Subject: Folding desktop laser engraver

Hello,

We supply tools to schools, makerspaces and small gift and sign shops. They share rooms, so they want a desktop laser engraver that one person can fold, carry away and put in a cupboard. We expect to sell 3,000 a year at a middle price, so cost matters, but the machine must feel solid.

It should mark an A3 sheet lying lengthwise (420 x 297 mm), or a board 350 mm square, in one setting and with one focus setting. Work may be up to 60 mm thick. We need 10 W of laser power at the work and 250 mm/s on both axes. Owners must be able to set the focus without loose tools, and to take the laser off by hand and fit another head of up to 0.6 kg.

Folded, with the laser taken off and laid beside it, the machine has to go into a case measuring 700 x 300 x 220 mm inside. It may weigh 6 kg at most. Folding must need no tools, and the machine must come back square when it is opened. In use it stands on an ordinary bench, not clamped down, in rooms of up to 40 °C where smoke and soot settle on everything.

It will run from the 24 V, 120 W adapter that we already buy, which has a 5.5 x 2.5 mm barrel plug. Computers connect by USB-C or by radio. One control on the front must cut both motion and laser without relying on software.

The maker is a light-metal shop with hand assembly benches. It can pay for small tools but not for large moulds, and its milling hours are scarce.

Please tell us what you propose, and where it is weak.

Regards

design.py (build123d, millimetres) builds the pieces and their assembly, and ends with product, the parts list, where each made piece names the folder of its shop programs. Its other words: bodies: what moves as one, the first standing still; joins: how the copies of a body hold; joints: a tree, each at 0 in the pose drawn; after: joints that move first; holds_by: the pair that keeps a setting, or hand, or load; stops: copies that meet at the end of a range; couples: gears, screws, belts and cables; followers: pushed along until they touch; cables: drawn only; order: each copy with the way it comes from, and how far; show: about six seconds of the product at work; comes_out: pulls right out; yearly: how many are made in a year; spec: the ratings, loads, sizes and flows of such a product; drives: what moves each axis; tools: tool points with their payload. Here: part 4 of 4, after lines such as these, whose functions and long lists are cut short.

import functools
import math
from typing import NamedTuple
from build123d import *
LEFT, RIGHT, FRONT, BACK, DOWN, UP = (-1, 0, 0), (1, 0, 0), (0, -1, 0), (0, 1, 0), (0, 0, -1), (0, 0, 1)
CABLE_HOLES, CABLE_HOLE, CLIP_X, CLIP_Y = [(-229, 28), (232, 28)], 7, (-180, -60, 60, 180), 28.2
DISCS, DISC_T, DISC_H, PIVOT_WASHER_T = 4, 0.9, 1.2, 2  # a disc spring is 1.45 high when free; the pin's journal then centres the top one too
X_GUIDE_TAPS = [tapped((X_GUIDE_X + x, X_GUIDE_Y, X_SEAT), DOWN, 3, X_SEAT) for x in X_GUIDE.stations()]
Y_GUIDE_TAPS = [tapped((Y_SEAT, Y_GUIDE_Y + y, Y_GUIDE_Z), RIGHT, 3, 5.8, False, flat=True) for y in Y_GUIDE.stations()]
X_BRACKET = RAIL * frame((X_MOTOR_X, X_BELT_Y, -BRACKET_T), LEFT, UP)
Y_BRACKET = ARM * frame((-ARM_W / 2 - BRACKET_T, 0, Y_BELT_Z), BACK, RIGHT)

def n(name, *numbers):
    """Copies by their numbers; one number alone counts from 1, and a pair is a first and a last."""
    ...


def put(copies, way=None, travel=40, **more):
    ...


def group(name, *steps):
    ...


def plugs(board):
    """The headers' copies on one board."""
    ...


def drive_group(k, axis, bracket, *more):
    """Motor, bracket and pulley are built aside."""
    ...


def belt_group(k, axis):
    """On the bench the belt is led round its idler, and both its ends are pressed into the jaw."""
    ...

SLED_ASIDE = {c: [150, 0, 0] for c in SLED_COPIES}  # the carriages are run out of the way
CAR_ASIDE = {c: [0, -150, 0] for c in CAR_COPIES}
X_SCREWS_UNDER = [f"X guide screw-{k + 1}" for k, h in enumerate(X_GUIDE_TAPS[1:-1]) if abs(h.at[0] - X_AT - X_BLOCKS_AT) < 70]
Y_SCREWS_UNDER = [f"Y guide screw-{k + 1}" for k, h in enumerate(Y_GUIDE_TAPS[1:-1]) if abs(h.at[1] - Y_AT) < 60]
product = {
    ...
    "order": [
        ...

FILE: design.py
        put(n("Cable bush", 2), path=[[0, 0, 7], [0, -12, 0], [0, 0, 40]]), put(n("Cable clip", len(CLIP_X)), path=[[0, 0, 7], [0, -12, 0], [0, 0, 40]]),
        group("x slide",
              put(["X guide-1", "X block-1"]), put("X block-2", RIGHT, 300),
              group("x carriage", put("X carriage-1"), put("Pivot pin-1", DOWN, 70), put("Stop pin-1", UP), belt_group(1, "X"), put("@X belt", DOWN), put(n("Jaw screw", 2), DOWN)),
              put("@x carriage", UP), put(n("X carriage screw", 8), UP)),
        put("@x slide", path=[[0, 0, 1.05], [600, 0, 0]]),
        put([c for c in n("X guide screw", len(X_GUIDE_TAPS) - 2) if c not in X_SCREWS_UNDER], UP, 50),
        put(X_SCREWS_UNDER, UP, 50, aside=SLED_ASIDE), put(n("X stop spacer", 2), UP), put(n("X stop screw", 2), UP), put(n("Bumper", 2), UP),
        put(n("Switch nut", 2), DOWN), put(["Home switch-1", "Switch lever-1"], UP), put(n("Switch screw", 2), UP, 50),
        drive_group(1, "X", X_BRACKET), put("@X drive", DOWN), put(n("X bracket screw", 4), DOWN, 50),
        put("Rail strip-1", RIGHT, 600), put("Left cap-1", LEFT), put("Right cap-1", RIGHT), put("Cap screw-1", DOWN),
        put("Left block-1", DOWN, 50), put("Foot-1", DOWN),
        group("right end",  # it is plugged up from above while it stands open
              put("Foot-2"), put(n("Short spacer", 4), UP), group("main board", put("Main board-1"), put(plugs("main"), UP)), put("@main board", UP), put(n("Main board screw", 4), UP),
              group("right block", put("Right block-1"), put(["Button body-1", "Button-1"], FRONT), put("Button nut-1", path=[[0, 32, 0], [0, 0, 40]]),
                    put("Supply socket-1", RIGHT), put("Socket nut-1", path=[[-18, 0, 0], [0, 0, 40]]), put("Aerial-1", BACK), put("Aerial nut-1", path=[[0, -7, 0], [0, 0, 40]])),
              put("@right block", UP), put("Grommet-1", UP)),
        put("@right end", DOWN, 50), put(n("Inner bolt", 4) + n("Outer bolt", 4), DOWN, 60), put(n("Pad", 4), DOWN),
        put(n("X draw screw", 2), RIGHT), put(n("Strip clamp", 2), UP), put(n("Strip screw", 4), UP),
        put("Thrust washer-1", UP),
        group("box", put("Pivot plate-1"), put("Bush-1", UP), put("Bush-2", DOWN), put("Stop screw-1", FRONT), put("Box shell-1", UP), put(n("Box screw", 4), DOWN)),
        put("@box", UP), put("Pivot washer-1", UP, 100), *[put(disc, UP, 100) for disc in n("Disc spring", DISCS)], put("Shoulder washer-1", UP, 100), put("Pivot nut-1", UP, 100),
        put("Lock screw-1", BACK), put("Grommet-3", UP, 90),
        group("arm",
              put("Arm housing-1"),
              group("y slide",
                    put(["Y guide-1", "Y block-1"]),
                    group("y carriage", put("Y carriage-1"), put("Striker-1", RIGHT), belt_group(2, "Y"), put("@Y belt", RIGHT), put(n("Jaw screw", 3, 4), RIGHT)),
                    put("@y carriage", LEFT), put(n("Y carriage screw", 4), LEFT)),
              put("@y slide", LEFT),
              put([c for c in n("Y guide screw", len(Y_GUIDE_TAPS) - 2) if c not in Y_SCREWS_UNDER], LEFT),
              put(Y_SCREWS_UNDER, LEFT, aside=CAR_ASIDE), put(n("Y stop spacer", 2), LEFT), put(n("Y stop screw", 2), LEFT), put(n("Bumper", 3, 4), LEFT),
              put(n("Switch nut", 3, 4), RIGHT), put(["Home switch-2", "Switch lever-2"], LEFT), put(n("Switch screw", 3, 4), LEFT),
              drive_group(2, "Y", Y_BRACKET, put("Strip anchor-1", RIGHT), put("Strip bolt-1", LEFT, 50)),
              put(["Strip spacer-1", "Long spacer-1"], LEFT), put("Spacer washer-1", LEFT), put("@Y drive", LEFT), put(n("Y bracket screw", 2), LEFT, 50),
              put("Arm strip-1", FRONT, 520), put("Arm cap-1", FRONT), put(n("Arm cap screw", 2) + n("Y draw screw", 2), FRONT),
              put(n("Strip root screw", 2), LEFT), put("Strip clamp-3", LEFT), put(n("Strip screw", 5, 6), LEFT)),
        put("@arm", UP, 90), put("Arm pivot screw-1", RIGHT), put("Level screw-1", BACK), put(n("Arm screw", 2), RIGHT),
        put(n("P clip", 2), DOWN), put(n("P clip screw", 2), DOWN), put("Holder-1", LEFT), put(n("Holder screw", 4), LEFT, 70),
        group("junction board", put("Junction board-1"), put(plugs("junction"), UP)), put("@junction board", UP), put(n("Junction board screw", 2), UP), put("Grommet-2", UP),
        group("lid", put("Box lid-1"), put(n("Light guide", 2), DOWN)), put("@lid", UP), put(n("Lid screw", 2), BACK),
        group("module",
              put("Module shell-1"),
              group("source",
                    put("Heat sink-1"), put("Thermistor-1", RIGHT),
                    *[step for k in (1, 2) for step in (group(f"barrel {k}", put(f"Diode barrel-{k}"), put(f"Laser diode-{k}", UP), put(f"Collimator-{k}", DOWN)), put(f"@barrel {k}", DOWN))],
                    group("combiner", put("Optical block-1"), put(n("Optics dowel", 2), UP), put("Combiner cube-1", UP), put("Mirror ball-1", UP),
                          group("mirror", put("Mirror seat-1"), put("Mirror prism-1", UP)), put("@mirror", UP), put(n("Mirror screw", 3), DOWN)),
                    put("@combiner", DOWN), put(n("Optics screw", 2), DOWN),
                    group("lens", put("Lens tube-1"), put("Lens-1", DOWN), group("window", put("Window ring-1"), put("Window-1", UP)), put("@window", DOWN)), put("@lens", DOWN),
                    put(n("Short spacer", 5, 8), UP), put("Fan baffle-1", UP), put(["Fan frame-1", "Fan rotor-1"], UP), put(n("Long spacer", 2, 5), UP),
                    group("driver", put("Driver board-1"), put(plugs("driver"), UP)), put("@driver", UP), put(n("Stack screw", 4), UP, 50)),
              put("@source", UP, 200), put(n("Heat sink screw", 2), BACK),
              group("grille", put("Grille-1"), put("Head socket-1", UP), put("Head socket nut-1", DOWN)), put("@grille", UP), put(n("Grille screw", 4), UP),
              group("shield", put("Shield-1"), put("Focus gauge-1", FRONT), put(n("Gauge ring", 2), FRONT), put("Gauge pin-1", LEFT)), put("@shield", DOWN), put(n("Shield screw", 3), DOWN)),
        put("@module", UP, 180),
        group("knob", put("Knob-1"), put("Clamp shoe-1", BACK)), put("@knob", FRONT),
        put("Head plug-1", UP), put("Supply plug-1", RIGHT)],
    "show": [{"move": {"x": -150, "y": -120}, "seconds": 1}, {"light": True, "seconds": 0.3}, {"move": {"x": 150}, "seconds": 1.2, "steady": True}, {"move": {"y": 150}, "seconds": 1.1, "steady": True},
             {"move": {"x": -150}, "seconds": 1.2, "steady": True}, {"move": {"x": 0, "y": 0}, "seconds": 1}],
    "spec": {"grams": 4500, "volts": 24, "watts": 120},
}
